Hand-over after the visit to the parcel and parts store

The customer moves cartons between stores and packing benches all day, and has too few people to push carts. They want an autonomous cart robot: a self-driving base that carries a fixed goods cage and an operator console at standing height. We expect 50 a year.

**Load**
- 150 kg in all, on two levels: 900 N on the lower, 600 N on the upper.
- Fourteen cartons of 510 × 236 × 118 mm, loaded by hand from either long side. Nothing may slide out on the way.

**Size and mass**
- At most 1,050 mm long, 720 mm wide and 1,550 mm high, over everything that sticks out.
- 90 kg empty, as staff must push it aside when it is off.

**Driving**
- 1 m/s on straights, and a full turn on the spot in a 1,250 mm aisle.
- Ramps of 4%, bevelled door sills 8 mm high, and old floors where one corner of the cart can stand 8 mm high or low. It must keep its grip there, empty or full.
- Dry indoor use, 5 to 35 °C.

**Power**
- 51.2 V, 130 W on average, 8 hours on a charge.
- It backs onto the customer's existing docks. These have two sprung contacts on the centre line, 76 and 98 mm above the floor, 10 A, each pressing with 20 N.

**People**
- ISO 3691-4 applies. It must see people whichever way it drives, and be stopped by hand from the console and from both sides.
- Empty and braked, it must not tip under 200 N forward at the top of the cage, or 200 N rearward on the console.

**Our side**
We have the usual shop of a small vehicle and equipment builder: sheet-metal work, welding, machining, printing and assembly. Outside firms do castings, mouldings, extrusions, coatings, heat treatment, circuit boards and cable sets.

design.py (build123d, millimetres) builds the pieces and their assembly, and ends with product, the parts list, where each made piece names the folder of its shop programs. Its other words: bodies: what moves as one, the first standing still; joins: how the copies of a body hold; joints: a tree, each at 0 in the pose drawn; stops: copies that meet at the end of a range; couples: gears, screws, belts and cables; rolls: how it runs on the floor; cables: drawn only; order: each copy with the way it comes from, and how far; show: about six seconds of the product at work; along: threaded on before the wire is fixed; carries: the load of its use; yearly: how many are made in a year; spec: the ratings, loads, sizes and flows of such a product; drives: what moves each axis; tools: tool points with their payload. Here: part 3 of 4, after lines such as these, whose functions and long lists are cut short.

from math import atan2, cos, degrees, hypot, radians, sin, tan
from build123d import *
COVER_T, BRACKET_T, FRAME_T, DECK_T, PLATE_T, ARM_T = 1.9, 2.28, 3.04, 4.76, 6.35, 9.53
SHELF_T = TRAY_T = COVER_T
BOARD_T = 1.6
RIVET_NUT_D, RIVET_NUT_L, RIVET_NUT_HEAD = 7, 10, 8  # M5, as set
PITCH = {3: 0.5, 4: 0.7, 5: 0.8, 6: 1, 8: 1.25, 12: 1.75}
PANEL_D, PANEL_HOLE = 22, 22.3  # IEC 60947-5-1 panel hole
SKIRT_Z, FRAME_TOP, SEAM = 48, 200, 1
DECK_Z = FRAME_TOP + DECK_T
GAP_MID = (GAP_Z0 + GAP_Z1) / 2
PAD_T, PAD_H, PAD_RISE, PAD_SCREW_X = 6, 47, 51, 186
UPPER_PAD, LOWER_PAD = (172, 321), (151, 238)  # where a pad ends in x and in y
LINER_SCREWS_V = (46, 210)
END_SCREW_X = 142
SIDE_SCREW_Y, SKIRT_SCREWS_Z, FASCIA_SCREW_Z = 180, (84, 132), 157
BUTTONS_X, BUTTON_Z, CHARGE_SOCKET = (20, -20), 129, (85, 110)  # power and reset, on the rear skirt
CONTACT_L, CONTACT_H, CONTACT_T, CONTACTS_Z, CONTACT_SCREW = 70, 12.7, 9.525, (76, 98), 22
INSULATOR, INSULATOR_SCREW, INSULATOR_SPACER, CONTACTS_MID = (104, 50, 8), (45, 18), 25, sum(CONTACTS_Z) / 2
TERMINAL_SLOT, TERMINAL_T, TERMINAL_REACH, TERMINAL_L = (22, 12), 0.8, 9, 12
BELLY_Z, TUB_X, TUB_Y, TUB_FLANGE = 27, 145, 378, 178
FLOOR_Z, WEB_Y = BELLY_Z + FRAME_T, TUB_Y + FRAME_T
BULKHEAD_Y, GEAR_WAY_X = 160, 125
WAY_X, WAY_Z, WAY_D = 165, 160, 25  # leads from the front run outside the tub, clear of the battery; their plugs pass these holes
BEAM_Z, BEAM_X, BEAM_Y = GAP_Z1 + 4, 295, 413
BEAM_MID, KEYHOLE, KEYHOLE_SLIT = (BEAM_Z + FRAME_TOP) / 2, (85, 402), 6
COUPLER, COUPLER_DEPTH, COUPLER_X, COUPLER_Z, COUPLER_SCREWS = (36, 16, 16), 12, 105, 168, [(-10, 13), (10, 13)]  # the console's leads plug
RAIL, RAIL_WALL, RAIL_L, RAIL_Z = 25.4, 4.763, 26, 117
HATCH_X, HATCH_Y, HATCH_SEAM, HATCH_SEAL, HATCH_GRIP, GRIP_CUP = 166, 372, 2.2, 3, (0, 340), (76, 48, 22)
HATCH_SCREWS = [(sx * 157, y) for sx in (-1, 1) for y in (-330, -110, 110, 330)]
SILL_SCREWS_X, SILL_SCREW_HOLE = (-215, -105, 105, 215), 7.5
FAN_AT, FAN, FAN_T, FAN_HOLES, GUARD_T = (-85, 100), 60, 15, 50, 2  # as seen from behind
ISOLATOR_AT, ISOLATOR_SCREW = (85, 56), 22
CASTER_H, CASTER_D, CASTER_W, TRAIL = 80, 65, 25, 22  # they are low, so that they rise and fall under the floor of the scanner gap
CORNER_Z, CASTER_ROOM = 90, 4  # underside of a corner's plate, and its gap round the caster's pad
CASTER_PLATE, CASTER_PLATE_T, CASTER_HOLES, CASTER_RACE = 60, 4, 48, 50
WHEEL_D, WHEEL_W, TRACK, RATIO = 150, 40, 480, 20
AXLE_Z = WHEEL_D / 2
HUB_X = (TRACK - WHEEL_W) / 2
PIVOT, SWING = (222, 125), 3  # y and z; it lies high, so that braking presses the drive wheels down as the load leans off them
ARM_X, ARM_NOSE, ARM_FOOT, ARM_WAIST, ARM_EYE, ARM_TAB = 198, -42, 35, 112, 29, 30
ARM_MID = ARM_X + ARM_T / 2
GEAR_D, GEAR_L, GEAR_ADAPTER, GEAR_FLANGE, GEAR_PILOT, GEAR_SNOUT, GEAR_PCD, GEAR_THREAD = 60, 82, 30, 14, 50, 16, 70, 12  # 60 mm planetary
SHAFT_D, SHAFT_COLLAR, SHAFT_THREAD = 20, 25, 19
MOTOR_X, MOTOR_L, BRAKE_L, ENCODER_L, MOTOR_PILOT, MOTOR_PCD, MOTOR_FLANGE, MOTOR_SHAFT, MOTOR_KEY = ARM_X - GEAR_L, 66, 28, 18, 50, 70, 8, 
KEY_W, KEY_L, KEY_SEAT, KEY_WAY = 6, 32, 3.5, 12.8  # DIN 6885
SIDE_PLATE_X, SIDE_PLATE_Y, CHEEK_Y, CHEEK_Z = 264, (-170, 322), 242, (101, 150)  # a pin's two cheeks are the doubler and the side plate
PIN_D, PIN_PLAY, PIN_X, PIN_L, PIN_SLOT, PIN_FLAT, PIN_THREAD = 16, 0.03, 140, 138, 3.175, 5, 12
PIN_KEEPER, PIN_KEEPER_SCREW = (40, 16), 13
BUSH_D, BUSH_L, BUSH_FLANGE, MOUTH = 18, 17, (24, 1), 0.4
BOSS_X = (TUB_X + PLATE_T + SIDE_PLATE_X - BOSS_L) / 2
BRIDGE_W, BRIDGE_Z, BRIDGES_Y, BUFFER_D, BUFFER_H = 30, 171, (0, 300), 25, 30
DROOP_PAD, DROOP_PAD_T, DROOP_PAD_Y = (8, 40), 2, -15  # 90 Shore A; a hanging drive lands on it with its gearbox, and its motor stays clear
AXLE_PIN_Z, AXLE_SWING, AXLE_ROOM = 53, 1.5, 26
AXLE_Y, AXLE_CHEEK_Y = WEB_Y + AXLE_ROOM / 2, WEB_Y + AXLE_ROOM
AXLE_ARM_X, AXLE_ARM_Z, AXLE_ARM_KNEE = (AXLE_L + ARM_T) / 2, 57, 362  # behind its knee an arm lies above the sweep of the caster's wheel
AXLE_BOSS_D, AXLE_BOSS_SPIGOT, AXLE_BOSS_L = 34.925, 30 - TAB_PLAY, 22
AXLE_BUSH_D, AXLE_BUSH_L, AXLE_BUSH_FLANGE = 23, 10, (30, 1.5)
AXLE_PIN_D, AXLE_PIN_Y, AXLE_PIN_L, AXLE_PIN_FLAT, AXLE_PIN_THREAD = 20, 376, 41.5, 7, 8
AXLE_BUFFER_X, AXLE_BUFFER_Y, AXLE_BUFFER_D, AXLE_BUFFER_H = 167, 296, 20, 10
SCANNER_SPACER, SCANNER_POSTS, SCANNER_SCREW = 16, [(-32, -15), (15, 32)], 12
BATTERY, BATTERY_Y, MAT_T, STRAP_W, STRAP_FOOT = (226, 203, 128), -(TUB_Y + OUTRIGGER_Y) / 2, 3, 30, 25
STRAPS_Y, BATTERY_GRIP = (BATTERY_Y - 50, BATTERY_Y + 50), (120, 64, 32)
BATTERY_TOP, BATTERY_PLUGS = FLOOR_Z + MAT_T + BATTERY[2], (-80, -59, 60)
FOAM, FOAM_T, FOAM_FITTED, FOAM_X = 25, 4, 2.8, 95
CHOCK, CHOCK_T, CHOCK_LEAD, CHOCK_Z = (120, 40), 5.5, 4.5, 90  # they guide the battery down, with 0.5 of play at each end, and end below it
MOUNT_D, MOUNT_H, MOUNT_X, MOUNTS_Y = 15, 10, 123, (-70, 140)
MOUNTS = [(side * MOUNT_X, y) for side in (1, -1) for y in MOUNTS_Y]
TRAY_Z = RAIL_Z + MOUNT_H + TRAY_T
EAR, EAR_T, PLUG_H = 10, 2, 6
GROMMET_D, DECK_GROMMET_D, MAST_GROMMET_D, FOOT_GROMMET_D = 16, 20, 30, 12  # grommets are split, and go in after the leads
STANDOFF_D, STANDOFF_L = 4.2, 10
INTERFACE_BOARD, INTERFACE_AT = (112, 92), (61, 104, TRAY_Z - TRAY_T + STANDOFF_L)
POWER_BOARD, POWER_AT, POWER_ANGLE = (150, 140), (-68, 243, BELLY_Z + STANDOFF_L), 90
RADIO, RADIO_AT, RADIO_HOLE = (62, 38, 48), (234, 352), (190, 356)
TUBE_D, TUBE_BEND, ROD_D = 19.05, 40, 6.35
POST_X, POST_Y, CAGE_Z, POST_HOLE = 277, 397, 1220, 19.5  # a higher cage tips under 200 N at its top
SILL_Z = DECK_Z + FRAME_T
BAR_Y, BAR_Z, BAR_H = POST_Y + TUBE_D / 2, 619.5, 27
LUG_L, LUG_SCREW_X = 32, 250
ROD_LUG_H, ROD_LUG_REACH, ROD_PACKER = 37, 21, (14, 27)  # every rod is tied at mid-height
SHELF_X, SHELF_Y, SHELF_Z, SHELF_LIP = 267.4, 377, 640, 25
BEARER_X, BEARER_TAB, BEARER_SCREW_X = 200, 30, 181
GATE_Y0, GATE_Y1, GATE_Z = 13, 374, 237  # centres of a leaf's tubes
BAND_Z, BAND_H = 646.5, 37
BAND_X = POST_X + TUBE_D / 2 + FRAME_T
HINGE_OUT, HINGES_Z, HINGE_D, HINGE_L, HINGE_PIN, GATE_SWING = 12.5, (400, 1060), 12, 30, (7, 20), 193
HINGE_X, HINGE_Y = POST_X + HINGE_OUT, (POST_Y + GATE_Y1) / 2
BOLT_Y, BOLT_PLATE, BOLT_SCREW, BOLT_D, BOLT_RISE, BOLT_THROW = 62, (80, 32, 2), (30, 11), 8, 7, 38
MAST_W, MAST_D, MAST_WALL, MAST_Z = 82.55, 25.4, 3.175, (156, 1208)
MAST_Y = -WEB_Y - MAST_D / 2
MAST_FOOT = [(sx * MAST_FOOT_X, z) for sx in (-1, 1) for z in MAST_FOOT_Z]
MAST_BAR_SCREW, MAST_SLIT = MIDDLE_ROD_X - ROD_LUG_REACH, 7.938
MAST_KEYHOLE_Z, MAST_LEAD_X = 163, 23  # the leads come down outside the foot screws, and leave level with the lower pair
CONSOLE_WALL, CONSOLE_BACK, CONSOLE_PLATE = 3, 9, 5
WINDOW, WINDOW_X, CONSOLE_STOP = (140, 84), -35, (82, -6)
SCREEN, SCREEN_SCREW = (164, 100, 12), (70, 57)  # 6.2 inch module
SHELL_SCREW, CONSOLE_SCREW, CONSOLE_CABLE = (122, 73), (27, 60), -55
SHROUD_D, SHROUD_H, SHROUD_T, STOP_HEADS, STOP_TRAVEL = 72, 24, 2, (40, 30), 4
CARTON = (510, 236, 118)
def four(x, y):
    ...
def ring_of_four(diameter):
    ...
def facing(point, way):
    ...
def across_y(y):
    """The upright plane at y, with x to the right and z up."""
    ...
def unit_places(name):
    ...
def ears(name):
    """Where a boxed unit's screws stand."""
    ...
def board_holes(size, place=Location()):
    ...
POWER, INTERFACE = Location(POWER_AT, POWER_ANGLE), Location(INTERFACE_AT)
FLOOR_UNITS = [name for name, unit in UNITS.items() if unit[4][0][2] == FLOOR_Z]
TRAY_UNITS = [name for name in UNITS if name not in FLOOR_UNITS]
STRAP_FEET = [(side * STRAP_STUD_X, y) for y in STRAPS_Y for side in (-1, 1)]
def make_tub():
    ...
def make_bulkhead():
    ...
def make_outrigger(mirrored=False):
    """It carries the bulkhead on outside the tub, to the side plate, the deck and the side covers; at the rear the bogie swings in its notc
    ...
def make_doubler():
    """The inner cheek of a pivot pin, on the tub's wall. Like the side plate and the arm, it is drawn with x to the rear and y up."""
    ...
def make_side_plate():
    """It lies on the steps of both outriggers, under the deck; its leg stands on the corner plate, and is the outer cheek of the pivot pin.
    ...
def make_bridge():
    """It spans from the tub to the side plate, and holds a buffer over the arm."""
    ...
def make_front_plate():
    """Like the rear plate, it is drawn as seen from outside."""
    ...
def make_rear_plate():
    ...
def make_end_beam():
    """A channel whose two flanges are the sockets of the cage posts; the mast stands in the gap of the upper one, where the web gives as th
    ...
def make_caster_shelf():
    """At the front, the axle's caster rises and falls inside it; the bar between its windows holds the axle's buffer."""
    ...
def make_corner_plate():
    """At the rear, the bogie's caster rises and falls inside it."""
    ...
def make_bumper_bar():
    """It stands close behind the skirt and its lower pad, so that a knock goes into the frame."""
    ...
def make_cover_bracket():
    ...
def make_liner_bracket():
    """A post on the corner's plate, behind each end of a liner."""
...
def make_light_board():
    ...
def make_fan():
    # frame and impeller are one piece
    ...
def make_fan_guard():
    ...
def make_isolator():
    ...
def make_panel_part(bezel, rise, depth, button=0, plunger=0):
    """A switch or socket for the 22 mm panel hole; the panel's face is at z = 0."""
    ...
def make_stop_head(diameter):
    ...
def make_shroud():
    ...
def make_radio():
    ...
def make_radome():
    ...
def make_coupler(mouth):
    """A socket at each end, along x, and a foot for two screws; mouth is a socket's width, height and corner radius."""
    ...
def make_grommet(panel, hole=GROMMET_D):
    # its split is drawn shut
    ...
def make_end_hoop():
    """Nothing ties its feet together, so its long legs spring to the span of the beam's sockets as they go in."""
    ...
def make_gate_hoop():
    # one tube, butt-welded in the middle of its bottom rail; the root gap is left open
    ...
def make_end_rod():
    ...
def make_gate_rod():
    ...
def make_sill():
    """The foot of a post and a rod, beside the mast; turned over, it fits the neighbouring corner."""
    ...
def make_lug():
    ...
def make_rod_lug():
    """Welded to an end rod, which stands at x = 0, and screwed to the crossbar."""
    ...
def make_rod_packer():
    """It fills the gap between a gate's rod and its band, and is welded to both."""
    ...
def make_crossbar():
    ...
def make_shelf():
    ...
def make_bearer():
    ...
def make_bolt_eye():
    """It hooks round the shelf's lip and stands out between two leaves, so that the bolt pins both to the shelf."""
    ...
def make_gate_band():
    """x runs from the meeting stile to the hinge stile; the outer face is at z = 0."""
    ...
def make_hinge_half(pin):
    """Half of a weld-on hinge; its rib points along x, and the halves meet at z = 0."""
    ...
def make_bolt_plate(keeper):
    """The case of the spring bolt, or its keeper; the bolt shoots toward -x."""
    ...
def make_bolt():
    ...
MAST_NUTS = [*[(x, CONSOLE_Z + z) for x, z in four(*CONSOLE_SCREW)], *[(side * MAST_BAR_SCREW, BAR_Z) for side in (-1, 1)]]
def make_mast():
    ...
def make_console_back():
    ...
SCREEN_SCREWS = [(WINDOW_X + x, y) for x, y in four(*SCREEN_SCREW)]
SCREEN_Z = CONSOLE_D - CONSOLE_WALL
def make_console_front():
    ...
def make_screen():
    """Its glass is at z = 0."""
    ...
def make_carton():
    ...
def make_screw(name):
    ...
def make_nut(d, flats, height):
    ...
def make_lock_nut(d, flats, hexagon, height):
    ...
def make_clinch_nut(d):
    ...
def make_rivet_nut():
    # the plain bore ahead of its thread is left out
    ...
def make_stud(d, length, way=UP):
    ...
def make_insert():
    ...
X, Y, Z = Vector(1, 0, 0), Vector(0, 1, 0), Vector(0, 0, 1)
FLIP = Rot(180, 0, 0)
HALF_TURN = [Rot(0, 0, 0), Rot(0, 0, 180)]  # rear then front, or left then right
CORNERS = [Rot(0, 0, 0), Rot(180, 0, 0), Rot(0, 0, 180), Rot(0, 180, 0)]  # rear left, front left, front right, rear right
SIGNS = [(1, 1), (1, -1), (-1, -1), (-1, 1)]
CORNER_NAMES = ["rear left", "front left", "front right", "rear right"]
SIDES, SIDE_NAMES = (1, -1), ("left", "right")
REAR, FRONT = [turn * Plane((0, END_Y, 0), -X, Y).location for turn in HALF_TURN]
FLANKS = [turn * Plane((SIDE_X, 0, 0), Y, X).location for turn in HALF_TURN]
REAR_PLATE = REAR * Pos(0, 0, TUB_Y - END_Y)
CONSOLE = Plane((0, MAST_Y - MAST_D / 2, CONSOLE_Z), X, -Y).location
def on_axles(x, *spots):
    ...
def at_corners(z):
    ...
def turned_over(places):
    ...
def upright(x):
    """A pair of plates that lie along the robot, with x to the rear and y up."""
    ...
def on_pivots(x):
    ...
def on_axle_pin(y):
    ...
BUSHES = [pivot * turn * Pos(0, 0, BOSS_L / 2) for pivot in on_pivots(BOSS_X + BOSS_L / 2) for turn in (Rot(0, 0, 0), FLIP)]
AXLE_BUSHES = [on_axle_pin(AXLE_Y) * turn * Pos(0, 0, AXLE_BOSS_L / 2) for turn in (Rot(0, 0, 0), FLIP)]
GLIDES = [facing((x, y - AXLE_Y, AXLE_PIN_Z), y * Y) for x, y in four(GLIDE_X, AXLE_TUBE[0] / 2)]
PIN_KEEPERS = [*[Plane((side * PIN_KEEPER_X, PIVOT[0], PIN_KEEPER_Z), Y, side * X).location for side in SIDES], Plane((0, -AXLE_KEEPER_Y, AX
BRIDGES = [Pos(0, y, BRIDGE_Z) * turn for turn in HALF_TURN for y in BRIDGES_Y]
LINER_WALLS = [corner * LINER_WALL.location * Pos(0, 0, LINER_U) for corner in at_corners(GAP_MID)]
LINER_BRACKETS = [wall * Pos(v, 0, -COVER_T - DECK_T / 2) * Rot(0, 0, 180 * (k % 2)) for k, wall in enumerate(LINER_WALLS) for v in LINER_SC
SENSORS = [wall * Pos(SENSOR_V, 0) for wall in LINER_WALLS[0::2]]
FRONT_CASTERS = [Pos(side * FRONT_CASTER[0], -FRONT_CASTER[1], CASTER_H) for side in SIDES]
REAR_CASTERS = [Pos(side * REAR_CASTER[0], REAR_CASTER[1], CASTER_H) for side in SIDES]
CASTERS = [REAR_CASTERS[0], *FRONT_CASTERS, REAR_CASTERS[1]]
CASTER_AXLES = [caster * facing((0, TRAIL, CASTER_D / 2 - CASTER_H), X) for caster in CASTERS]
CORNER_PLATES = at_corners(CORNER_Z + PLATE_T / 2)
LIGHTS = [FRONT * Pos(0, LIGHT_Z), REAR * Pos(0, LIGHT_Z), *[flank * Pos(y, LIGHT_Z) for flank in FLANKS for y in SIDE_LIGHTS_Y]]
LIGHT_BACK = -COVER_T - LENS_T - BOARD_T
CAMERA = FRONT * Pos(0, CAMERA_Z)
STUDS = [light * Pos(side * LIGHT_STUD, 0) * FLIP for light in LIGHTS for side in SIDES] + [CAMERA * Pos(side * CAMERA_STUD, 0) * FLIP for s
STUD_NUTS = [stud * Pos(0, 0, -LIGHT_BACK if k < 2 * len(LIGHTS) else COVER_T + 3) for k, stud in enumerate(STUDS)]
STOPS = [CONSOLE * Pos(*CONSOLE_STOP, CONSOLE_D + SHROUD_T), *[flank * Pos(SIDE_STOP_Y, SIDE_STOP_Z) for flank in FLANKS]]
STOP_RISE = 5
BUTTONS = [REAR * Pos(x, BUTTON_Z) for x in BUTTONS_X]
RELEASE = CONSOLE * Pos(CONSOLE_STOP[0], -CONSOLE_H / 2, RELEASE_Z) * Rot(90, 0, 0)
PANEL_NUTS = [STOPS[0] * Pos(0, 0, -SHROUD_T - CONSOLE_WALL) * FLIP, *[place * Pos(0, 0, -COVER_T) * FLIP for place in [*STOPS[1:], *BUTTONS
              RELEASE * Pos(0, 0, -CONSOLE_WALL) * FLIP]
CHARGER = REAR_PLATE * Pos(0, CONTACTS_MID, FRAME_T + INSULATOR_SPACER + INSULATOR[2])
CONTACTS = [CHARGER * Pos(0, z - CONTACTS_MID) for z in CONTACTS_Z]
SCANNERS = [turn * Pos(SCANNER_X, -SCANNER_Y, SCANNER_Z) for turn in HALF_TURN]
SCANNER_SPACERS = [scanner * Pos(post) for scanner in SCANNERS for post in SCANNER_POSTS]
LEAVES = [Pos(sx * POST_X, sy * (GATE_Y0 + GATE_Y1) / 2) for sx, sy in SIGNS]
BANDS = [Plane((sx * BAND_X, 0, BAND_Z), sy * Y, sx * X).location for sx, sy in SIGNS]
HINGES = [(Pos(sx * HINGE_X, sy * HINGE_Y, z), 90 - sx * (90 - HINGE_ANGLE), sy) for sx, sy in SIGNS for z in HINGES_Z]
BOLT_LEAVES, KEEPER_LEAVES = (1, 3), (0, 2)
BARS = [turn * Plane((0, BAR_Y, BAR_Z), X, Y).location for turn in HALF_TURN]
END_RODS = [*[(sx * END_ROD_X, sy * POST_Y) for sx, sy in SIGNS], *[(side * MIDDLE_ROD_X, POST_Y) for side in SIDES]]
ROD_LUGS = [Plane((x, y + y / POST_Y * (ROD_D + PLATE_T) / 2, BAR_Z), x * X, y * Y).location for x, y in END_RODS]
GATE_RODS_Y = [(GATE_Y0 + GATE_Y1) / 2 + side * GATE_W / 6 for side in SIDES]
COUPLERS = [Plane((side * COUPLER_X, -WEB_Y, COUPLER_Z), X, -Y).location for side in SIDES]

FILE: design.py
WIDE_GROMMETS = [*[facing((side * WAY_X, -BULKHEAD_Y, WAY_Z), Y) for side in SIDES], REAR_PLATE * Pos(*CHARGE_SOCKET, FRAME_T),
                 *[facing((sx * WAY_X, sy * TUB_Y, BEAM_MID), -sy * Y) for sx, sy in SIGNS[:3]]]
STANDOFFS = [Pos(x, y, board.position.Z - STANDOFF_L) for size, board in ((POWER_BOARD, POWER), (INTERFACE_BOARD, INTERFACE)) for x, y in board_holes(size, board)]
FLAT, ON_EDGE = Pos(0, CARTON[1] / 2, CARTON[2] / 2), Pos(0, CARTON[2] / 2, CARTON[1] / 2) * Rot(90, 0, 0)
CARTONS = [Pos(0, y, floor + layer * CARTON[2]) * lie for floor, tier in (
    (DECK_Z, [(-372, 0, FLAT), (-372, 1, FLAT), (-110, 0, FLAT), (-110, 1, FLAT), (138, 0, ON_EDGE), (-60, 2, FLAT)]),
    (SHELF_Z + SHELF_T, [(-372, 0, FLAT), (-372, 1, FLAT), *[(y, 0, ON_EDGE) for y in (-116, 16, 144, 268)], (-350, 2, ON_EDGE), (-206, 2, ON_EDGE)])) for y, layer, lie in tier]

# Screws into metal go in with medium threadlocker; studs take nylon-insert nuts.
SCREWS = {  # name: standard, places
    "Hatch screw": ("ISO10642 M5x12", [Pos(x, y, DECK_Z) for x, y in HATCH_SCREWS]),
    "Caster screw": ("ISO7380 M6x10", [caster * Pos(x, y, -CASTER_PLATE_T) * FLIP for caster in CASTERS for x, y in four(CASTER_HOLES / 2, CASTER_HOLES / 2)]),
    "Gearbox screw": ("ISO4762 M5x20", on_axles(ARM_X + ARM_T, *ring_of_four(GEAR_PCD))),
    "Motor screw": ("ISO4762 M5x16", turned_over(on_axles(MOTOR_X - MOTOR_FLANGE, *ring_of_four(MOTOR_PCD)))),
    "Wheel screw": ("ISO7380 M8x20", on_axles(HUB_X + WHEEL_W + FRAME_T)),
    "Pin keeper screw": ("ISO7380 M5x8", [keeper * Pos(side * PIN_KEEPER_SCREW, 0, FRAME_T) for keeper in PIN_KEEPERS for side in SIDES]),
    "Floor screw": ("ISO7380 M3x5", [Pos(x, y, z + EAR_T) for name in FLOOR_UNITS for x, y, z in ears(name)]),
    "Unit screw": ("ISO7380 M3x6", [Pos(x, y, z + EAR_T) for name in TRAY_UNITS for x, y, z in ears(name)]),
    "Board screw": ("ISO7380 M3x6", [place * Pos(0, 0, STANDOFF_L + BOARD_T) for place in STANDOFFS]),
    "Tray screw": ("ISO7380 M4x6", [Pos(x, y, TRAY_Z) for x, y in MOUNTS]),
    "Fan screw": ("ISO4762 M3x20", [REAR_PLATE * Pos(FAN_AT) * Pos(x, y, -FAN_T - GUARD_T) * FLIP for x, y in four(FAN_HOLES / 2, FAN_HOLES / 2)]),
    "Isolator screw": ("ISO7380 M4x10", [REAR_PLATE * Pos(ISOLATOR_AT) * Pos(side * ISOLATOR_SCREW, 0, FRAME_T) for side in SIDES]),
    "Liner screw": ("ISO7380 M3x6", [wall * Pos(v, 0) for wall in LINER_WALLS for v in LINER_SCREWS_V]),
    "Scanner screw": ("ISO7380 M3x6", [scanner * Pos(x, y, -BRACKET_T) * FLIP for scanner in SCANNERS for x, y in SCANNER_FEET]),
    "Scanner bracket screw": ("ISO7380 M4x25", [spacer * Pos(0, 0, -BRACKET_T) * FLIP for spacer in SCANNER_SPACERS]),
    "Sensor screw": ("ISO7380 M3x6", [sensor * Pos(foot) for sensor in SENSORS for foot in SENSOR_FEET]),
    "Radio screw": ("ISO7380 M4x10", [Pos(RADIO_AT) * Pos(side * (RADIO[0] / 2 - 10), 0, FRAME_TOP) * FLIP for side in SIDES]),
    "Sill screw": ("ISO7380 M6x16", [turn * Pos(x, POST_Y, SILL_Z) for turn in HALF_TURN for x in SILL_SCREWS_X]),
    "Lug screw": ("ISO7380 M6x14", [bar * Pos(side * LUG_SCREW_X, 0, PLATE_T) for bar in BARS for side in SIDES]),
    "Bearer screw": ("ISO7380 M6x14", [bar * Pos(side * BEARER_SCREW_X, 0, PLATE_T) for bar in BARS for side in SIDES]),
    "Rod screw": ("ISO7380 M5x12", [lug * Pos(-ROD_LUG_REACH, 0, 1.5 * PLATE_T) for lug in ROD_LUGS]),
    "Coupler screw": ("ISO7380 M3x5", [coupler * Pos(*spot, EAR_T) for coupler in COUPLERS for spot in COUPLER_SCREWS]),
    "Mast screw": ("ISO7380 M5x16", [BARS[1] * Pos(side * MAST_BAR_SCREW, 0, PLATE_T) for side in SIDES]),
    "Mast foot screw": ("ISO4762 M6x10", [facing((x, -WEB_Y - MAST_WALL, z), -Y) for x, z in MAST_FOOT]),
    "Console screw": ("ISO7380 M5x16", [CONSOLE * Pos(x, y, CONSOLE_PLATE) for x, y in four(*CONSOLE_SCREW)]),
    "Shell screw": ("ISO7380 M4x16", [CONSOLE * Pos(x, y) * FLIP for x, y in four(*SHELL_SCREW)]),
    "Screen screw": ("TAPPING 2.9x9.5", [CONSOLE * Pos(x, y, SCREEN_Z - SCREEN[2]) * FLIP for x, y in SCREEN_SCREWS]),
    "Bolt screw": ("ISO7380 M3x5", [band * Pos(BOLT_Y + x, y, BOLT_PLATE[2]) for band in BANDS for x, y in four(*BOLT_SCREW)]),
    "Insulator screw": ("ISO7380 M4x40", [CHARGER * Pos(x, y) for x, y in four(*INSULATOR_SCREW)]),
    "Contact screw": ("ISO4762 M4x16", [bar * Pos(side * CONTACT_SCREW, 0, -INSULATOR[2]) * FLIP for bar in CONTACTS for side in SIDES]),
    "Terminal screw": ("ISO4762 M4x8", [bar * Pos(0, 0, -TERMINAL_T) * FLIP for bar in CONTACTS]),
    "End cover screw": ("ISO7380 M3x6", [end * Pos(side * END_SCREW_X, GAP_MID + k * PAD_RISE) for end in (REAR, FRONT) for side in SIDES for k in (-1, 0, 1)]),
    "Side cover screw": ("ISO7380 M3x6", [flank * Pos(side * SIDE_SCREW_Y, z) for flank in FLANKS for side in SIDES for z in (*SKIRT_SCREWS_Z, FASCIA_SCREW_Z)]),
    "Corner screw": ("ISO7380 M3x6", [end * Pos(side * PAD_SCREW_X, GAP_MID + k * PAD_RISE) for end in (REAR, FRONT) for side in SIDES for k in (-1, 1)]),
}


def behind(name, grip):
    return [place * Pos(0, 0, -grip) * FLIP for place in SCREWS[name][1]]


CLINCHED = {  # name: thread, places, the sheets that they are pressed into
    "Hatch nut": (5, behind("Hatch screw", DECK_T + FRAME_T), ["Tub-1"]),
    "Sill nut": (6, behind("Sill screw", DECK_T + 2 * FRAME_T), ["End beam-1", "End beam-2"]),
    "Mast foot nut": (6, behind("Mast foot screw", MAST_WALL + FRAME_T), ["End beam-2"]),
    "Bearer nut": (6, behind("Bearer screw", PLATE_T + FRAME_T), ["Bearer-1", "Bearer-2", "Bearer-2", "Bearer-1"]),
    "Unit nut": (3, behind("Unit screw", EAR_T + TRAY_T), ["Tray-1"]),
}
FOOT_GROMMETS = [facing((side * MAST_W / 2, MAST_Y, MAST_KEYHOLE_Z), side * X) for side in SIDES]


def placed(piece, places):
    return [place * piece for place in places]


def screws(name):
    return placed(make_screw(SCREWS[name][0]), SCREWS[name][1])


def clinched(name):
    return placed(make_clinch_nut(CLINCHED[name][0]), CLINCHED[name][1])


def units(name):
    return placed(make_unit(name), unit_places(name))


if __name__ == "__main__":
    assembly = Compound(children=[
        make_tub(),  # Tub-1
        *placed(make_bulkhead(), [turn * Plane((0, BULKHEAD_Y, 0), -X, Y).location for turn in HALF_TURN]),  # Bulkhead
        *placed(make_outrigger(), HALF_TURN),  # Outrigger
        *placed(make_outrigger(mirrored=True), HALF_TURN),  # Mirrored outrigger
        REAR_PLATE * make_rear_plate(),  # Rear plate-1
        HALF_TURN[1] * REAR_PLATE * make_front_plate(),  # Front plate-1
        *placed(make_end_beam(), HALF_TURN),  # End beam
        *placed(make_caster_shelf(), CORNER_PLATES[1:3]),  # Caster shelf
        *placed(make_corner_plate(), CORNER_PLATES[0::3]),  # Corner plate
        *placed(make_bumper_bar(), at_corners(GAP_MID - PAD_RISE)),  # Bumper bar
        *placed(make_doubler(), upright(TUB_X + PLATE_T / 2)),  # Doubler
        *placed(make_side_plate(), upright(SIDE_PLATE_X + DECK_T / 2)),  # Side plate
        *placed(make_bridge(), BRIDGES),  # Bridge
        *placed(make_cover_bracket(), at_corners(GAP_MID)),  # Cover bracket
        *placed(make_liner_bracket(), LINER_BRACKETS),  # Liner bracket
        *placed(make_tray_rail(), [Location((side * (TUB_X - FRAME_T), y, RAIL_Z), -90 * side) for side in SIDES for y in MOUNTS_Y]),  # Tray rail
        Pos(0, 0, FRAME_TOP) * make_deck(),  # Deck-1
        Pos(0, 0, FRAME_TOP) * make_hatch(),  # Hatch-1
        Pos(0, 0, FRAME_TOP) * make_hatch_seal(),  # Hatch seal-1
        Pos(*HATCH_GRIP, FRAME_TOP) * make_grip_cup(),  # Grip cup-1

        *placed(make_arm(), upright(ARM_MID)),  # Arm
        *placed(make_pivot_boss(), on_pivots(BOSS_X)),  # Pivot boss
        *placed(make_caster_pad(), [caster * Pos(0, 0, PLATE_T / 2) * turn for caster, turn in zip(REAR_CASTERS, CORNERS[0::3])]),  # Caster pad
        *placed(make_bush(PIN_D, BUSH_D, BUSH_L, BUSH_FLANGE), BUSHES),  # Bush
        *placed(make_pivot_pin(), on_pivots(PIN_X)),  # Pivot pin
        *placed(make_pin_keeper(), PIN_KEEPERS),  # Pin keeper
        *placed(make_gearbox_case(), on_axles(ARM_X)),  # Gearbox case
        *placed(make_gearbox_sun(), on_axles(ARM_X)),  # Gearbox sun
        *placed(make_gearbox_carrier(), on_axles(ARM_X)),  # Gearbox carrier
        *placed(make_motor_stator(), on_axles(MOTOR_X)),  # Motor stator
        *placed(make_motor_rotor(), on_axles(MOTOR_X)),  # Motor rotor
        *placed(make_motor_end(58, BRAKE_L, BRAKE_L, outlets=(1,)), on_axles(MOTOR_X - MOTOR_L)),  # Motor brake
        *placed(make_motor_end(48, ENCODER_L, 13, outlets=(-1, 1)), on_axles(MOTOR_X - MOTOR_L - BRAKE_L)),  # Motor encoder
        *placed(make_key(), on_axles(TRACK / 2, (SHAFT_D / 2 - KEY_SEAT, 0))),  # Wheel key
        *placed(make_hub(), on_axles(HUB_X)),  # Hub
        *placed(make_tread(), on_axles(HUB_X)),  # Tread
        *placed(make_end_washer(), on_axles(HUB_X + WHEEL_W)),  # End washer
        *placed(make_buffer(BUFFER_D, BUFFER_H, 6), [bridge * Pos(ARM_MID, 0) * FLIP for bridge in BRIDGES]),  # Bump stop
        *placed(make_droop_pad(), [Pos(side * (GEAR_WAY_X - DROOP_PAD[0] / 2), DROOP_PAD_Y, FLOOR_Z) for side in SIDES]),  # Droop pad
        across_y(-AXLE_CHEEK_Y).location * make_axle_cheek(),  # Axle cheek-1
        Pos(0, -AXLE_Y, AXLE_PIN_Z) * make_axle_tube(),  # Axle tube-1
        on_axle_pin(AXLE_Y - AXLE_BOSS_L / 2) * make_axle_boss(),  # Axle boss-1
        *placed(make_axle_arm(), upright(AXLE_ARM_X)),  # Axle arm
        *placed(make_axle_pad(), [caster * turn for caster, turn in zip(FRONT_CASTERS, HALF_TURN)]),  # Axle pad
        *placed(make_bush(AXLE_PIN_D, AXLE_BUSH_D, AXLE_BUSH_L, AXLE_BUSH_FLANGE), AXLE_BUSHES),  # Axle bush
        *placed(make_axle_glide(), GLIDES),  # Axle glide
        on_axle_pin(AXLE_PIN_Y) * make_axle_pin(),  # Axle pin-1
        *placed(make_buffer(AXLE_BUFFER_D, AXLE_BUFFER_H, 6), [Pos(side * AXLE_BUFFER_X, -AXLE_BUFFER_Y, CORNER_Z) * FLIP for side in SIDES]),  # Axle buffer
        *placed(make_caster_plate(), FRONT_CASTERS),  # Caster plate
        *placed(make_caster_fork(CASTER_H, CASTER_D, TRAIL), FRONT_CASTERS),  # Caster fork
        *placed(make_caster_wheel(CASTER_D), CASTER_AXLES[1:3]),  # Caster wheel
        *placed(make_caster_plate(), REAR_CASTERS),  # Rear caster plate
        *placed(make_caster_fork(CASTER_H, CASTER_D, TRAIL), REAR_CASTERS),  # Rear caster fork
        *placed(make_caster_wheel(CASTER_D), CASTER_AXLES[0::3]),  # Rear caster wheel

        Pos(0, BATTERY_Y, FLOOR_Z) * make_battery_mat(),  # Battery mat-1
        Pos(0, BATTERY_Y, FLOOR_Z + MAT_T) * make_battery(),  # Battery-1
        *placed(make_battery_strap(), [Pos(0, y, FLOOR_Z) for y in STRAPS_Y]),  # Battery strap
        *placed(make_foam(FOAM, FOAM, FOAM_T), [Pos(side * FOAM_X, y, BATTERY_TOP + FOAM_FITTED) for y in STRAPS_Y for side in SIDES]),  # Foam pad
        *placed(make_chock(), [Pos(0, BATTERY_Y, CHOCK_Z) * turn * Pos(0, -TUB_Y - BATTERY_Y) for turn in HALF_TURN]),  # Chock
        *placed(make_stud(5, 12), [Pos(x, y, BELLY_Z) for x, y in STRAP_FEET]),  # Strap stud
        *placed(make_lock_nut(5, 8, 4.7, 6.2), [Pos(x, y, FLOOR_Z + COVER_T) for x, y in STRAP_FEET]),  # Strap nut
        *units("Driver"),  # Driver
        *units("Contactor"),  # Contactor
        *units("Precharge resistor"),  # Precharge resistor
        *units("Shunt regulator"),  # Shunt regulator
        *units("Converter"),  # Converter
        *units("Fuse holder"),  # Fuse holder
        *units("Computer"),  # Computer
        *units("Network switch"),  # Network switch
        *units("Speaker"),  # Speaker
        *units("Inertial sensor"),  # Inertial sensor
        *units("Safety controller"),  # Safety controller
        *placed(make_buffer(MOUNT_D, MOUNT_H, 4, socket=5), [Pos(x, y, RAIL_Z) for x, y in MOUNTS]),  # Tray mount
        Pos(0, 0, TRAY_Z) * make_tray(),  # Tray-1
        *placed(make_ring(STANDOFF_D, 3, STANDOFF_L), STANDOFFS),  # Standoff
        POWER * make_power_board(),  # Power board-1
        INTERFACE * make_interface_board(),  # Interface board-1
        REAR_PLATE * Pos(FAN_AT) * make_fan(),  # Fan-1
        REAR_PLATE * Pos(*FAN_AT, -FAN_T) * make_fan_guard(),  # Fan guard-1
        REAR_PLATE * Pos(ISOLATOR_AT) * make_isolator(),  # Isolator-1
        *placed(make_scanner_bracket(), SCANNERS),  # Scanner bracket
        *placed(make_ring(8, 4.3, SCANNER_SPACER), SCANNER_SPACERS),  # Scanner spacer
        *placed(make_scanner(), SCANNERS),  # Scanner
        *placed(make_corner_sensor(), SENSORS),  # Corner sensor
        Pos(*RADIO_AT, DECK_Z) * make_radio(),  # Radio-1
        Pos(*RADIO_AT, DECK_Z + RADIO[2] - 10) * make_radome(),  # Radome-1
        Pos(*RADIO_HOLE, DECK_Z) * make_grommet(DECK_T, DECK_GROMMET_D),  # Deck grommet-1
        Pos(KEYHOLE[0], -KEYHOLE[1], BEAM_Z + FRAME_T) * make_grommet(FRAME_T),  # Beam grommet-1
        *placed(make_grommet(FRAME_T, WAY_D), WIDE_GROMMETS),  # Wide grommet
        COUPLERS[0] * make_coupler((13, 13, 6)),  # Console coupler-1
        COUPLERS[1] * make_coupler((11.9, 8.4, 0.3)),  # Network coupler-1

        *placed(make_liner(), at_corners(GAP_MID)[1::2]),  # Liner
        *placed(make_liner(sensor=True), at_corners(GAP_MID)[0::2]),  # Sensor liner
        *placed(make_liner_plate(), at_corners(GAP_MID)[0::2]),  # Liner plate
        *placed(make_liner_plate(scanner=True), at_corners(GAP_MID)[1::2]),  # Scanner plate
        *placed(make_side_skirt(), HALF_TURN),  # Side skirt
        *placed(make_side_fascia(), HALF_TURN),  # Side fascia
        *placed(make_end_fascia(), [FRONT, REAR]),  # End fascia
        FRONT * make_front_skirt(),  # Front skirt-1
        REAR * make_rear_skirt(),  # Rear skirt-1
        *placed(make_pad(*UPPER_PAD), at_corners(GAP_MID + PAD_RISE)),  # Upper pad
        *placed(make_pad(*LOWER_PAD), at_corners(GAP_MID - PAD_RISE)),  # Lower pad
        *placed(make_lens(), [light * Pos(0, 0, -COVER_T) for light in LIGHTS]),  # Lens
        *placed(make_light_board(), [light * Pos(0, 0, LIGHT_BACK) for light in LIGHTS]),  # Light board
        *placed(make_stud(3, 15), STUDS),  # Stud
        *placed(make_lock_nut(3, 5.5, 2.4, 4), STUD_NUTS),  # Stud nut
        CAMERA * Pos(0, 0, -COVER_T) * make_camera(),  # Camera-1
        CAMERA * Pos(0, 0, -0.5) * make_camera_glass(),  # Camera glass-1
        *placed(make_panel_part(28, STOP_RISE, 28, plunger=12), STOPS),  # Stop switch
        STOPS[0] * Pos(0, 0, STOP_RISE) * make_stop_head(STOP_HEADS[0]),  # Console stop head-1
        *placed(make_stop_head(STOP_HEADS[1]), [stop * Pos(0, 0, STOP_RISE) for stop in STOPS[1:]]),  # Side stop head
        STOPS[0] * Pos(0, 0, -SHROUD_T) * make_shroud(),  # Stop shroud-1
        *placed(make_panel_part(25, 2, 26, button=16), BUTTONS),  # Push button
        RELEASE * make_panel_part(25, 2, 26, button=16),  # Release button-1
        REAR * Pos(CHARGE_SOCKET) * make_panel_part(28, 5, 26),  # Charge socket-1

        *placed(make_nut(PANEL_D, 25, 4), PANEL_NUTS),  # Panel nut
        CHARGER * make_insulator(),  # Insulator-1
        *placed(make_contact_bar(), CONTACTS),  # Contact bar
        *placed(make_ring_terminal(), CONTACTS),  # Ring terminal
        *placed(make_ring(8, 4.3, INSULATOR_SPACER), [CHARGER * Pos(x, y, -INSULATOR[2]) * FLIP for x, y in four(*INSULATOR_SCREW)]),  # Insulator spacer

        *placed(make_end_hoop(), [turn * Pos(0, POST_Y) for turn in HALF_TURN]),  # End hoop
        *placed(make_sill(), at_corners(DECK_Z + FRAME_T / 2)),  # Sill
        *placed(make_end_rod(), [Pos(x, y, SILL_Z) for x, y in END_RODS]),  # End rod
        *placed(make_rod_lug(), ROD_LUGS),  # Rod lug
        *placed(make_lug(), [corner * Plane((0, BAR_Y - PLATE_T / 2, 0), X, Y).location for corner in at_corners(BAR_Z)]),  # Lug
        *placed(make_crossbar(), BARS),  # Crossbar
        Pos(0, 0, SHELF_Z) * make_shelf(),  # Shelf-1
        *placed(make_bearer(), HALF_TURN),  # Bearer
        *placed(make_bolt_eye(), [turn * across_y(FRAME_T / 2).location for turn in HALF_TURN]),  # Bolt eye
        *placed(make_gate_hoop(), LEAVES),  # Gate hoop
        *placed(make_gate_rod(), [Pos(sx * POST_X, sy * y, GATE_Z + TUBE_D / 2) for sx, sy in SIGNS for y in GATE_RODS_Y]),  # Gate rod
        *placed(make_rod_packer(), [band * Pos(y, 0, -FRAME_T) for band in BANDS for y in GATE_RODS_Y]),  # Rod packer
        *placed(make_gate_band(), BANDS),  # Gate band
        *placed(make_hinge_half(pin=True), [place * Rot(0, 0, sy * angle) for place, angle, sy in HINGES]),  # Hinge pin
        *placed(make_hinge_half(pin=False), [place * Rot(0, 0, -sy * angle) for place, angle, sy in HINGES]),  # Hinge socket
        *placed(make_bolt_plate(keeper=False), [BANDS[k] * Pos(BOLT_Y, 0) for k in BOLT_LEAVES]),  # Bolt case
        *placed(make_bolt(), [BANDS[k] * Pos(BOLT_Y, 0, BOLT_RISE) for k in BOLT_LEAVES]),  # Bolt
        *placed(make_bolt_plate(keeper=True), [BANDS[k] * Pos(BOLT_Y, 0) for k in KEEPER_LEAVES]),  # Keeper
        Pos(0, MAST_Y) * make_mast(),  # Mast-1
        *placed(make_rivet_nut(), [facing((x, MAST_Y - MAST_D / 2, z), -Y) for x, z in MAST_NUTS]),  # Rivet nut
        CONSOLE * Pos(0, CONSOLE_CABLE) * make_grommet(MAST_WALL, MAST_GROMMET_D),  # Mast grommet-1
        *placed(make_grommet(MAST_WALL, FOOT_GROMMET_D), FOOT_GROMMETS),  # Mast foot grommet
        CONSOLE * make_console_back(),  # Console back-1
        CONSOLE * make_console_front(),  # Console front-1
        CONSOLE * Pos(WINDOW_X, 0, SCREEN_Z) * make_screen(),  # Screen-1
        *placed(make_insert(), [CONSOLE * Pos(x, y, CONSOLE_BACK) * FLIP for x, y in four(*SHELL_SCREW)]),  # Insert
        *placed(make_carton(), CARTONS),  # Carton

        *clinched("Hatch nut"),  # Hatch nut
        *clinched("Sill nut"),  # Sill nut
        *clinched("Mast foot nut"),  # Mast foot nut
        *clinched("Bearer nut"),  # Bearer nut
        *clinched("Unit nut"),  # Unit nut
        *screws("Hatch screw"),  # Hatch screw
        *screws("Caster screw"),  # Caster screw
        *screws("Gearbox screw"),  # Gearbox screw
        *screws("Motor screw"),  # Motor screw
        *screws("Wheel screw"),  # Wheel screw
        *screws("Pin keeper screw"),  # Pin keeper screw
        *screws("Unit screw"),  # Unit screw
        *screws("Board screw"),  # Board screw
        *screws("Tray screw"),  # Tray screw
        *screws("Floor screw"),  # Floor screw
        *screws("Fan screw"),  # Fan screw
        *screws("Isolator screw"),  # Isolator screw
        *screws("Liner screw"),  # Liner screw
        *screws("Scanner screw"),  # Scanner screw
        *screws("Scanner bracket screw"),  # Scanner bracket screw
        *screws("Sensor screw"),  # Sensor screw
        *screws("Radio screw"),  # Radio screw
        *screws("Sill screw"),  # Sill screw
        *screws("Lug screw"),  # Lug screw
        *screws("Bearer screw"),  # Bearer screw
        *screws("Rod screw"),  # Rod screw
        *screws("Coupler screw"),  # Coupler screw
        *screws("Mast screw"),  # Mast screw
        *screws("Mast foot screw"),  # Mast foot screw
        *screws("Console screw"),  # Console screw
        *screws("Shell screw"),  # Shell screw
        *screws("Screen screw"),  # Screen screw
        *screws("Bolt screw"),  # Bolt screw
        *screws("Insulator screw"),  # Insulator screw
        *screws("Contact screw"),  # Contact screw
        *screws("Terminal screw"),  # Terminal screw
        *screws("End cover screw"),  # End cover screw
        *screws("Side cover screw"),  # Side cover screw
        *screws("Corner screw"),  # Corner screw
    ])


# ================================================================ pieces
def of(name, *numbers):
    return [f"{name}-{number}" for number in numbers]


def every(name, count):
    return of(name, *range(1, count + 1))


def share(name, count, k):
    """The k-th run of so many copies."""
    return of(name, *range(k * count + 1, (k + 1) * count + 1))


def made(material, finish, *names, **more):
    return {name: {"folder": name.lower().replace(" ", "_"), "material": material, "finish": finish, **more} for name in names}


def bought(label, finish, grams, material=None, **more):
    return {"bought": label, "finish": finish, "grams": grams, **({"material": material} if material else {}), **more}


def thread(d, spots, z0, z1, male=False, pitch=None):
    return [{"male": male, "d": d, "pitch": pitch or PITCH[d], "from": [x, y, z0], "to": [x, y, z1]} for x, y in spots]


CENTRE = [(0, 0)]
PANEL_THREAD = thread(PANEL_D, CENTRE, 0, -14, male=True, pitch=1)
CREAM, WHITE, BLACK, STAINLESS = "#e4e1cf paint", "#f0f0f3 paint", "black paint", "stainless steel"
MOTOR = ("brushless servo motor 48 V 200 W, 0.64 Nm at 6 A, 1.9 Nm peak, 3000 rpm (3500 at most), 60 frame, with 1 Nm spring brake 24 V 7 W, 2500 line encoder,"
         " independent SIL 2 sin/cos safety encoder on the same keyed shaft, and high-flex leads")
GEARBOX = "planetary wheel-drive gearbox 20:1, two stages, 60 frame, 20 mm keyed shaft on taper roller bearings for 3 kN"
WHEEL = "drive wheel 150 x 40, polyurethane on aluminium, bore 20 H7 with keyway, 300 kg"
CASTER = "swivel plate castor 65 mm, 80 high, polyurethane, double ball race, 100 kg"
STOP = "emergency stop button 22 mm, latching, three NC contacts"
HINGE = "stainless weld-on lift-off hinge 12 x 60"
BOLT = "stainless spring bolt 80 mm"
DEPTH_CAMERA = "stereo depth camera USB 5 V 2 W"
WIFI = "Wi-Fi client, PoE 4 W"

COVER_SCREWS = ("End cover screw", "Side cover screw", "Corner screw", "Liner screw", "Sensor screw")  # with painted heads

PIECES = {
    **made("structural steel S355", BLACK, "Tub", "Bulkhead", "Outrigger", "Mirrored outrigger", "Rear plate", "Front plate", "End beam", "Caster shelf", "Corner plate", "Bumper bar", "Doubler",
           "Side plate", "Bridge", "Cover bracket", "Liner bracket", "Arm", "Pivot boss", "Caster pad"),
    **made("mild steel S235", BLACK, "Tray rail"),
    **made("aluminium 5052-H32", "aluminium", "Deck", "Hatch", "Tray", "Scanner bracket"),
    **made("steel C45", "blackened steel", "Pivot pin"),
    **made("mild steel S235", "zinc steel", "End washer", "Pin keeper"),
    **made("steel DC01", "zinc steel", "Battery strap"),
    **made("aluminium 5052-H32", CREAM, "Liner", "Sensor liner", "Liner plate", "Scanner plate", "Side skirt", "Side fascia", "End fascia", "Front skirt", "Rear skirt"),
    **made("rubber EPDM", "black rubber", "Upper pad", "Lower pad", "Battery mat"),
    **made("acrylic", "#7dbcff plastic", "Lens"),
    **made("acetal (POM)", "black plastic", "Insulator"),
    **made("copper", "nickel", "Contact bar"),
    **made("FR4", "green plastic", "Power board", "Interface board", "Light board"),
    **made("stainless steel 304", STAINLESS, "End hoop", "Sill", "End rod", "Lug", "Gate hoop", "Gate rod", "Gate band", "Rod lug", "Rod packer"),
    **made("structural steel S355", "#4b4f58 paint", "Crossbar", "Shelf", "Bearer", "Bolt eye"),
    **made("aluminium 6063-T6", "#74767c paint", "Mast"),
    **made("PA12", WHITE, "Console back", "Console front"),
    **made("PA12", "grey plastic", "Grip cup"),
    **made("PVC", "grey plastic", "Chock"),
    **made("structural steel S355", BLACK, "Axle cheek", "Axle tube", "Axle boss", "Axle arm", "Axle pad"),
    **made("steel C45", "blackened steel", "Axle pin"),
    **made("rubber PU", "black rubber", "Droop pad"),

    "Motor stator": bought(MOTOR, BLACK, 620),
    "Motor rotor": bought(MOTOR, "steel", 330),
    "Motor brake": bought(MOTOR, BLACK, 380),
    "Motor encoder": bought(MOTOR, "black plastic", 110),
    "Gearbox case": bought(GEARBOX, "aluminium", 950, threads=thread(5, ring_of_four(GEAR_PCD), 0, -GEAR_THREAD) + thread(5, ring_of_four(MOTOR_PCD), -GEAR_L, 12 - GEAR_L)),
    "Gearbox sun": bought(GEARBOX, "steel", 90),
    "Gearbox carrier": bought(GEARBOX, "steel", 440, threads=thread(8, CENTRE, SHAFT_END, SHAFT_END - SHAFT_THREAD)),
    "Hub": bought(WHEEL, "#2a2b2e paint", 670),
    "Tread": bought(WHEEL, "#b08a38 plastic", 125, "TPU"),
    "Wheel key": bought("parallel key DIN 6885 A 6 x 6 x 32", "steel", 9, "steel C45"),
    "Bush": bought("flanged bush 16 x 18 x 17, PTFE-lined bronze", "bronze", 10, "phosphor bronze"),
    "Bump stop": bought("polyurethane buffer 25 x 30, 90 Shore A, with M6 stud", "black rubber", 25, "TPU", threads=thread(6, CENTRE, 0, -9, male=True)),
    "Axle bush": bought("flanged bush 20 x 23 x 11.5, PTFE-lined bronze", "bronze", 13, "phosphor bronze"),
    "Axle glide": bought("push-in glide, head 16 x 3, ribbed stem for an 8 mm hole", "black plastic", 1, "acetal (POM)"),
    "Axle buffer": bought("polyurethane buffer 20 x 10, 90 Shore A, with M6 stud", "black rubber", 9, "TPU", threads=thread(6, CENTRE, 0, -9, male=True)),
    "Caster plate": bought(CASTER, "zinc steel", 200),
    "Caster fork": bought(CASTER, "zinc steel", 150),
    "Caster wheel": bought(CASTER, "dark grey rubber", 120),
    "Rear caster plate": bought(CASTER, "zinc steel", 200),
    "Rear caster fork": bought(CASTER, "zinc steel", 150),
    "Rear caster wheel": bought(CASTER, "dark grey rubber", 120),

    "Battery": bought("LiFePO4 battery pack 51.2 V 21 Ah with handle, BMS protection, thermistor and CAN", "#27406b plastic", 11000),
    "Driver": bought("servo driver 24 to 80 V, 15 A peak, CAN, with 24 V logic supply, safe torque off, encoder output, and screw-locked plugs with cable clamps", BLACK, 300),
    "Contactor": bought("DC contactor 80 V 50 A, one pole with mirror contact, coil 24 V", "grey plastic", 220),
    "Precharge resistor": bought("aluminium-housed resistor 47 ohm 25 W", "#c9a23f paint", 25),
    "Shunt regulator": bought("shunt regulator 62 V with 5 ohm resistor, 750 W peak, and bus terminals", "aluminium", 180),
    "Converter": bought("DC-DC converter 48 V in (36 to 75), 100 W, set to 24, 12 or 5 V", "aluminium", 190),
    "Fuse holder": bought("fuse holder with 40 A 80 V fuse", "black plastic", 60),
    "Computer": bought("navigation computer 12 V 25 W, cooled by its fins", BLACK, 750),
    "Network switch": bought("Ethernet switch 5 V 12 W, five ports, two with PoE", "dark grey paint", 180),
    "Speaker": bought("speaker 8 ohm 3 W in its box", "black plastic", 50),
    "Inertial sensor": bought("inertial sensor 5 V, CAN", "#c85a1e paint", 20),
    "Safety controller": bought("two-channel safety controller 24 V 4 W, with speed monitoring of two axes by two encoders each", "yellow plastic", 320),
    "Tray mount": bought("rubber mount 15 x 10, M4 male and female", "black rubber", 7, "rubber NR", threads=thread(4, CENTRE, 0, -6, male=True) + thread(4, CENTRE, MOUNT_H, MOUNT_H - 5)),
    "Deck grommet": bought("split grommet for a 20 mm hole in 5 mm plate", "black rubber", 2, "rubber EPDM"),
    "Beam grommet": bought("split grommet for a 16 mm hole in 3 mm sheet", "black rubber", 1, "rubber EPDM"),
    "Wide grommet": bought("split grommet for a 25 mm hole in 3 mm sheet", "black rubber", 2, "rubber EPDM"),
    "Console coupler": bought("coupler for two keyed, locking 15 mm plugs, 8 poles, 80 V 2 A, with screw foot", "black plastic", 15),
    "Network coupler": bought("RJ45 coupler, shielded, PoE, with screw foot", "grey plastic", 12),
    "Standoff": {"bought": f"STANDOFF M3x{STANDOFF_L}"},
    "Fan": bought("fan 24 V 2 W, 60 x 15", "black plastic", 40),
    "Fan guard": bought("finger guard 60 x 60", "black plastic", 4, "PA6"),
    "Isolator": bought("battery isolator switch 80 V 50 A", "red plastic", 150, threads=thread(4, [(side * ISOLATOR_SCREW, 0) for side in SIDES], 0, -8)),
    "Scanner": bought("laser scanner 270 degrees 24 V 4 W, Ethernet, switched field sets and two field outputs", "black plastic", 140, threads=thread(3, SCANNER_FEET, 0, 6)),
    "Corner sensor": bought("short-range laser scanner 180 degrees 24 V 2 W, switched field sets and two field outputs", "black plastic", 45, threads=thread(3, SENSOR_FEET, -COVER_T, -COVER_T - 6)),
    "Scanner spacer": bought(f"spacer 8 x 4.3 x {SCANNER_SPACER}", "zinc steel", 4, "free-cutting steel 11SMnPb30"),
    "Insulator spacer": bought(f"spacer 8 x 4.3 x {INSULATOR_SPACER}", "zinc steel", 7, "free-cutting steel 11SMnPb30"),
    "Ring terminal": bought("ring terminal M4 for 2.5 mm2, right-angled", "nickel", 1, "copper"),
    "Camera": bought(DEPTH_CAMERA, "#d5d6da paint", 70),
    "Camera glass": bought(DEPTH_CAMERA, "#23252b plastic", 2),
    "Radio": bought(WIFI, "#33363b plastic", 110, threads=thread(4, [(side * (RADIO[0] / 2 - 10), 0) for side in SIDES], 0, 8)),
    "Radome": bought(WIFI, "white plastic", 15),
    "Screen": bought("6.2 inch touch panel, PoE 6 W", "#84aee0 plastic", 330),
    "Stop switch": bought(STOP, "grey plastic", 30, threads=PANEL_THREAD),
    "Console stop head": bought(STOP, "#c8202a plastic", 12),
    "Side stop head": bought(STOP, "#c8202a plastic", 8),
    "Stop shroud": bought("guard shroud for a 22 mm stop button", "#e39a2d plastic", 25, "PA6"),
    "Push button": bought("push button 22 mm, two poles, 60 V DC: latching for power, spring return for reset", STAINLESS, 25, threads=PANEL_THREAD),
    "Release button": bought("hold-to-run push button 22 mm, spring return, two poles, 60 V DC 2 A", "yellow plastic", 25, threads=PANEL_THREAD),
    "Charge socket": bought("charging socket 22 mm, 80 V 10 A, with cap and two NC pilot contacts that the plug opens", "black plastic", 25, threads=PANEL_THREAD),
    "Panel nut": bought("panel nut M22 x 1", "nickel", 4, threads=thread(PANEL_D, CENTRE, 0, 4, pitch=1)),
    "Stud": {"bought": "STUD M3x15"},
    "Stud nut": {"bought": "ISO10511 M3"},
    "Strap stud": {"bought": "STUD M5x12"},
    "Strap nut": {"bought": "ISO7040 M5"},
    "Foam pad": bought("self-adhesive foam pad 25 x 25 x 4", "black rubber", 1, "foam"),
    "Hatch seal": bought("self-adhesive closed-cell EPDM strip 3 x 4.5", "black rubber", 5, "foam"),
    "Rivet nut": bought("steel rivet nut M5, flush head, grip 3 to 4", "zinc steel", 2, set=True, threads=thread(5, CENTRE, 0, -RIVET_NUT_L)),
    "Mast grommet": bought("split grommet for a 30 mm hole in 3 mm sheet", "black rubber", 3, "rubber EPDM"),
    "Mast foot grommet": bought("split grommet for a 12 mm hole in 3.2 mm sheet", "black rubber", 1, "rubber EPDM"),
    **{name: {"bought": f"CLINCH M{d}"} for name, (d, *_) in CLINCHED.items()},
    "Insert": {"bought": "INSERT M4x6"},
    "Hinge pin": bought(HINGE, STAINLESS, 33, "stainless steel 304"),
    "Hinge socket": bought(HINGE, STAINLESS, 21, "stainless steel 304"),
    "Bolt case": bought(BOLT, STAINLESS, 75, "stainless steel 304"),
    "Bolt": bought(BOLT, "dark grey steel", 55, "stainless steel 304"),
    "Keeper": bought("stainless keeper plate for an 8 mm bolt", STAINLESS, 50, "stainless steel 304"),
    "Carton": bought("carton 510 x 236 x 118", "#b59473 paint", 280, "card", prop=True),
    **{name: {"bought": standard, "finish": CREAM if name in COVER_SCREWS else "zinc steel"} for name, (standard, _) in SCREWS.items()},
}

# ================================================================ bodies and joints
BODIES, JOINTS, STOP_PAIRS, COUPLES, DRIVES, JOINS = {"frame": ["Tub-1"]}, [], [], [], [], []


def joint(name, kind, on, copies, at, axis, **more):
    BODIES[name] = copies
    JOINTS.append({"name": name, "type": kind, "on": on, "moves": name, "at": list(at), "axis": list(axis), **more})


def join(how, firsts, seconds):
    """Joins copies in pairs; a single second takes all the firsts."""
    JOINS.extend([first, seconds[k * len(seconds) // len(firsts)], how] for k, first in enumerate(firsts))


def named(k, *names):
    return [f"{name}-{k + 1}" for name in names]


def caster_part(k, part):
    """A part of the caster at the k-th corner."""
    return named(k // 2, f"Rear caster {part}" if SIGNS[k][1] > 0 else f"Caster {part}")


for k, (side, name) in enumerate(zip(SIDES, SIDE_NAMES)):
    arm, wheel, rotor = f"{name} arm", f"{name} wheel", f"{name} rotor"
    joint(arm, "hinge", "frame", [*named(k, "Arm", "Pivot boss", "Caster pad", "Gearbox case", "Motor stator", "Motor brake", "Motor encoder", "Rear caster plate"),
                                  *share("Bush", 2, k), *share("Gearbox screw", 4, k), *share("Motor screw", 4, k), *share("Caster screw", 4, 3 * k)],
          (side * ARM_MID, *PIVOT), X, range=[-SWING, SWING])  # on a level floor it stands at 0
    joint(wheel, "hinge", arm, named(k, "Hub", "Tread", "Wheel key", "End washer", "Wheel screw", "Gearbox carrier"), (side * TRACK / 2, 0, AXLE_Z), X)
    joint(rotor, "hinge", arm, named(k, "Motor rotor", "Gearbox sun"), (side * MOTOR_X, 0, AXLE_Z), X)
    STOP_PAIRS += [{"joint": arm, "at": end, "between": [f"Arm-{k + 1}", buffer]} for end, buffer in zip((-SWING, SWING), share("Bump stop", 2, k))]
    COUPLES.append({"follows": rotor, "drive": wheel, "ratio": RATIO, "between": named(k, "Gearbox sun", "Gearbox carrier"), "unit": True})
    # 0.64 N m x 20 x 0.9 at the wheel; the driver's 15 A give 2.5 times that; 153 rpm is 1.2 m/s
    DRIVES.append({"joint": wheel, "by": named(k, "Motor stator", "Motor rotor"), "rated": 11, "peak": 28, "speed": 918, "brake": True})

joint("front axle", "hinge", "frame", ["Axle tube-1", "Axle boss-1", *every("Axle glide", 4), *share("Caster screw", 4, 1), *share("Caster screw", 4, 2),
                                       *[copy for k in (0, 1) for copy in named(k, "Axle arm", "Axle pad", "Axle bush", "Caster plate")]],
      (0, -AXLE_Y, AXLE_PIN_Z), Y, range=[-AXLE_SWING, AXLE_SWING])  # on a level floor it stands at 0
STOP_PAIRS += [{"joint": "front axle", "at": -side * AXLE_SWING, "between": named(k, "Axle arm", "Axle buffer")} for k, side in enumerate(SIDES)]

for k, ((sx, sy), name) in enumerate(zip(SIGNS, CORNER_NAMES)):
    side, caster = SIDE_NAMES[k // 2], CASTERS[k].position
    joint(f"{name} swivel", "hinge", f"{side} arm" if sy > 0 else "front axle", caster_part(k, "fork"), caster - Z * 11, Z)
    joint(f"{name} caster", "hinge", f"{name} swivel", caster_part(k, "wheel"), CASTER_AXLES[k].position, X)
    joint(f"{name} gate", "hinge", "frame", [*named(k, "Gate hoop", "Gate band"), *share("Gate rod", 2, k), *share("Rod packer", 2, k), *share("Hinge socket", 2, k), *share("Bolt screw", 4, k),
                                             *named(k // 2, "Bolt case" if k in BOLT_LEAVES else "Keeper")],
          (sx * HINGE_X, sy * HINGE_Y, HINGES_Z[0]), sx * sy * Z, range=[0, GATE_SWING], after={f"{side} bolt": BOLT_THROW}, lifts_off=True)
    STOP_PAIRS += [{"joint": f"{name} gate", "at": 0, "between": [f"Gate hoop-{k + 1}", "Shelf-1"]},
                   {"joint": f"{name} gate", "at": GATE_SWING, "between": [f"Gate band-{k + 1}", f"End hoop-{1 + (sy < 0)}"]}]
    if k in BOLT_LEAVES:  # the spring in its case keeps it shot
        joint(f"{side} bolt", "slide", f"{name} gate", named(k // 2, "Bolt"), (sx * (BAND_X + BOLT_RISE), sy * BOLT_Y, BAND_Z), sy * Y, range=[0, BOLT_THROW], holds_by=named(k // 2, "Bolt", "Bolt case"))

STOP_HEAD_COPIES = ["Console stop head-1", *every("Side stop head", 2)]
for k, name in enumerate(("console stop", "left stop", "right stop")):
    joint(name, "slide", "frame", [STOP_HEAD_COPIES[k]], STOPS[k].position, -STOPS[k].z_axis.direction, range=[0, STOP_TRAVEL], holds_by=[STOP_HEAD_COPIES[k], f"Stop switch-{k + 1}"])

ENDS_OF_CORNERS = (1, 2, 2, 1)
END_PLATES = ["Rear plate-1", "Front plate-1"]
LINERS = ["Sensor liner-1", "Liner-1", "Sensor liner-2", "Liner-2"]
LINER_PLATES = ["Liner plate-1", "Scanner plate-1", "Liner plate-2", "Scanner plate-2"]
OUTRIGGERS = ["Outrigger-1", "Mirrored outrigger-2", "Outrigger-2", "Mirrored outrigger-1"]
SHELVES = ["Corner plate-1", "Caster shelf-1", "Caster shelf-2", "Corner plate-2"]
join("weld", [*every("Bulkhead", 2), *OUTRIGGERS, *END_PLATES, *every("End beam", 2), *SHELVES, *every("Doubler", 2), *every("Bridge", 4)], ["Tub-1"])  # MIG fillets, stitched
join("weld", ["Axle cheek-1"], ["Tub-1"])  # MIG, over the whole height of both horns' ends
join("weld", every("End beam", 2), END_PLATES)
join("weld", every("Tray rail", 4), ["Tub-1"])
join("weld", SHELVES, OUTRIGGERS)
join("weld", SHELVES, [END_PLATES[end - 1] for end in ENDS_OF_CORNERS])
join("weld", every("Doubler", 2), OUTRIGGERS[0::3])
join("weld", OUTRIGGERS, every("Side plate", 2))
join("weld", every("Corner plate", 2), every("Side plate", 2))
join("weld", every("Bridge", 4), every("Side plate", 2))
join("weld", every("Cover bracket", 4), [END_PLATES[end - 1] for end in ENDS_OF_CORNERS])
join("weld", every("Liner bracket", 8), SHELVES)
for neighbours in (SHELVES, OUTRIGGERS, every("Cover bracket", 4)):  # from the inside, so that no bead stands toward the skirt
    join("weld", every("Bumper bar", 4), neighbours)
join("weld", every("Pivot boss", 2), every("Arm", 2))
join("weld", every("Caster pad", 2), every("Arm", 2))
join("weld", ["Axle boss-1", *every("Axle arm", 2)], ["Axle tube-1"])  # TIG, all round; the boss's beads are dressed below its ends
join("weld", every("Axle pad", 2), every("Axle arm", 2))
join("weld", LINER_PLATES, LINERS)
join("weld", every("Sill", 4), of("End hoop", *ENDS_OF_CORNERS))  # the cage is TIG-welded
join("weld", every("End rod", 6), of("End hoop", *ENDS_OF_CORNERS, 1, 1))
join("weld", every("End rod", 6), of("Sill", 1, 2, 3, 4, 1, 4))
join("weld", every("Rod lug", 6), every("End rod", 6))
join("weld", every("Lug", 4), of("End hoop", *ENDS_OF_CORNERS))
join("weld", every("Hinge pin", 8), of("End hoop", *ENDS_OF_CORNERS))
join("weld", every("Hinge socket", 8), every("Gate hoop", 4))
join("weld", every("Gate rod", 8), every("Gate hoop", 4))
join("weld", every("Gate band", 4), every("Gate hoop", 4))
join("weld", every("Rod packer", 8), every("Gate rod", 8))
join("weld", every("Rod packer", 8), every("Gate band", 4))
join("weld", [*every("Bearer", 2), *every("Bolt eye", 2)], ["Shelf-1"])
join("weld", every("Bolt eye", 2), every("Bearer", 2))
join("press", every("Bush", 4), every("Pivot boss", 2))
join("press", every("Axle bush", 2), ["Axle boss-1"])
join("press", every("Axle glide", 4), ["Axle tube-1"])
# Standoffs, studs and nuts clinch themselves: the sheet flows into a knurl and undercut that aren't drawn
for name, (_, places, sheets) in CLINCHED.items():
    join("press", every(name, len(places)), sheets)
join("press", every("Standoff", 8), ["Tub-1", "Tray-1"])
join("press", every("Strap stud", 4), ["Tub-1"])
join("press", every("Stud", 14), [*every("End fascia", 2), *of("Side fascia", 1, 1, 2, 2), "Front skirt-1"])
join("stake", every("Rivet nut", 6), ["Mast-1"])
join("press", every("Insert", 4), ["Console front-1"])  # knurled, and melted in
join("glue", every("Foam pad", 4), every("Battery strap", 2))
join("glue", every("Chock", 2), ["Front plate-1", "Bulkhead-2"])
join("glue", ["Battery mat-1", *every("Droop pad", 2)], ["Tub-1"])
join("glue", ["Hatch seal-1", "Grip cup-1"], ["Hatch-1"])
join("glue", every("Upper pad", 4), every("Side fascia", 2))
join("glue", every("Lower pad", 4), every("Side skirt", 2))
join("rests", of("Carton", 1, 3, 5, 7, 9, 10, 11, 12), ["Hatch-1"] * 3 + ["Shelf-1"] * 5)
join("rests", of("Carton", 2, 4, 6, 6, 8, 13, 14, 14), of("Carton", 1, 3, 4, 5, 7, 8, 8, 9))


BEND, FLEX = 3.2, 9  # radii in diameters: of a fixed lead, and of a loop that follows a bogie


def lead(d, colour, *corners, arm=None, loop=0):
    """A cable along corners. With arm it starts on that bogie, and so many bends as loop says hang free as its service loop."""
    corners = [Vector(corner) for corner in corners]
    ways = [(b - a).normalized() for a, b in zip(corners, corners[1:])]
    spots = [(corners[0], ways[0])]
    for k, (corner, before, after) in enumerate(zip(corners[1:], ways, ways[1:])):
        back = (FLEX if k < loop else BEND) * d * tan(radians(before.get_angle(after)) / 2)
        spots += [(corner - before * back, before), (corner + after * back, after)][k < loop:] if back > 0.5 else []
    spots.append((corners[-1], ways[-1]))
    return {"d": d, "finish": f"{colour} rubber",
            "through": [[arm if arm and k < 2 else "frame", [round(v, 1) for v in spot], [round(v, 3) for v in way]] for k, (spot, way) in enumerate(spots)]}
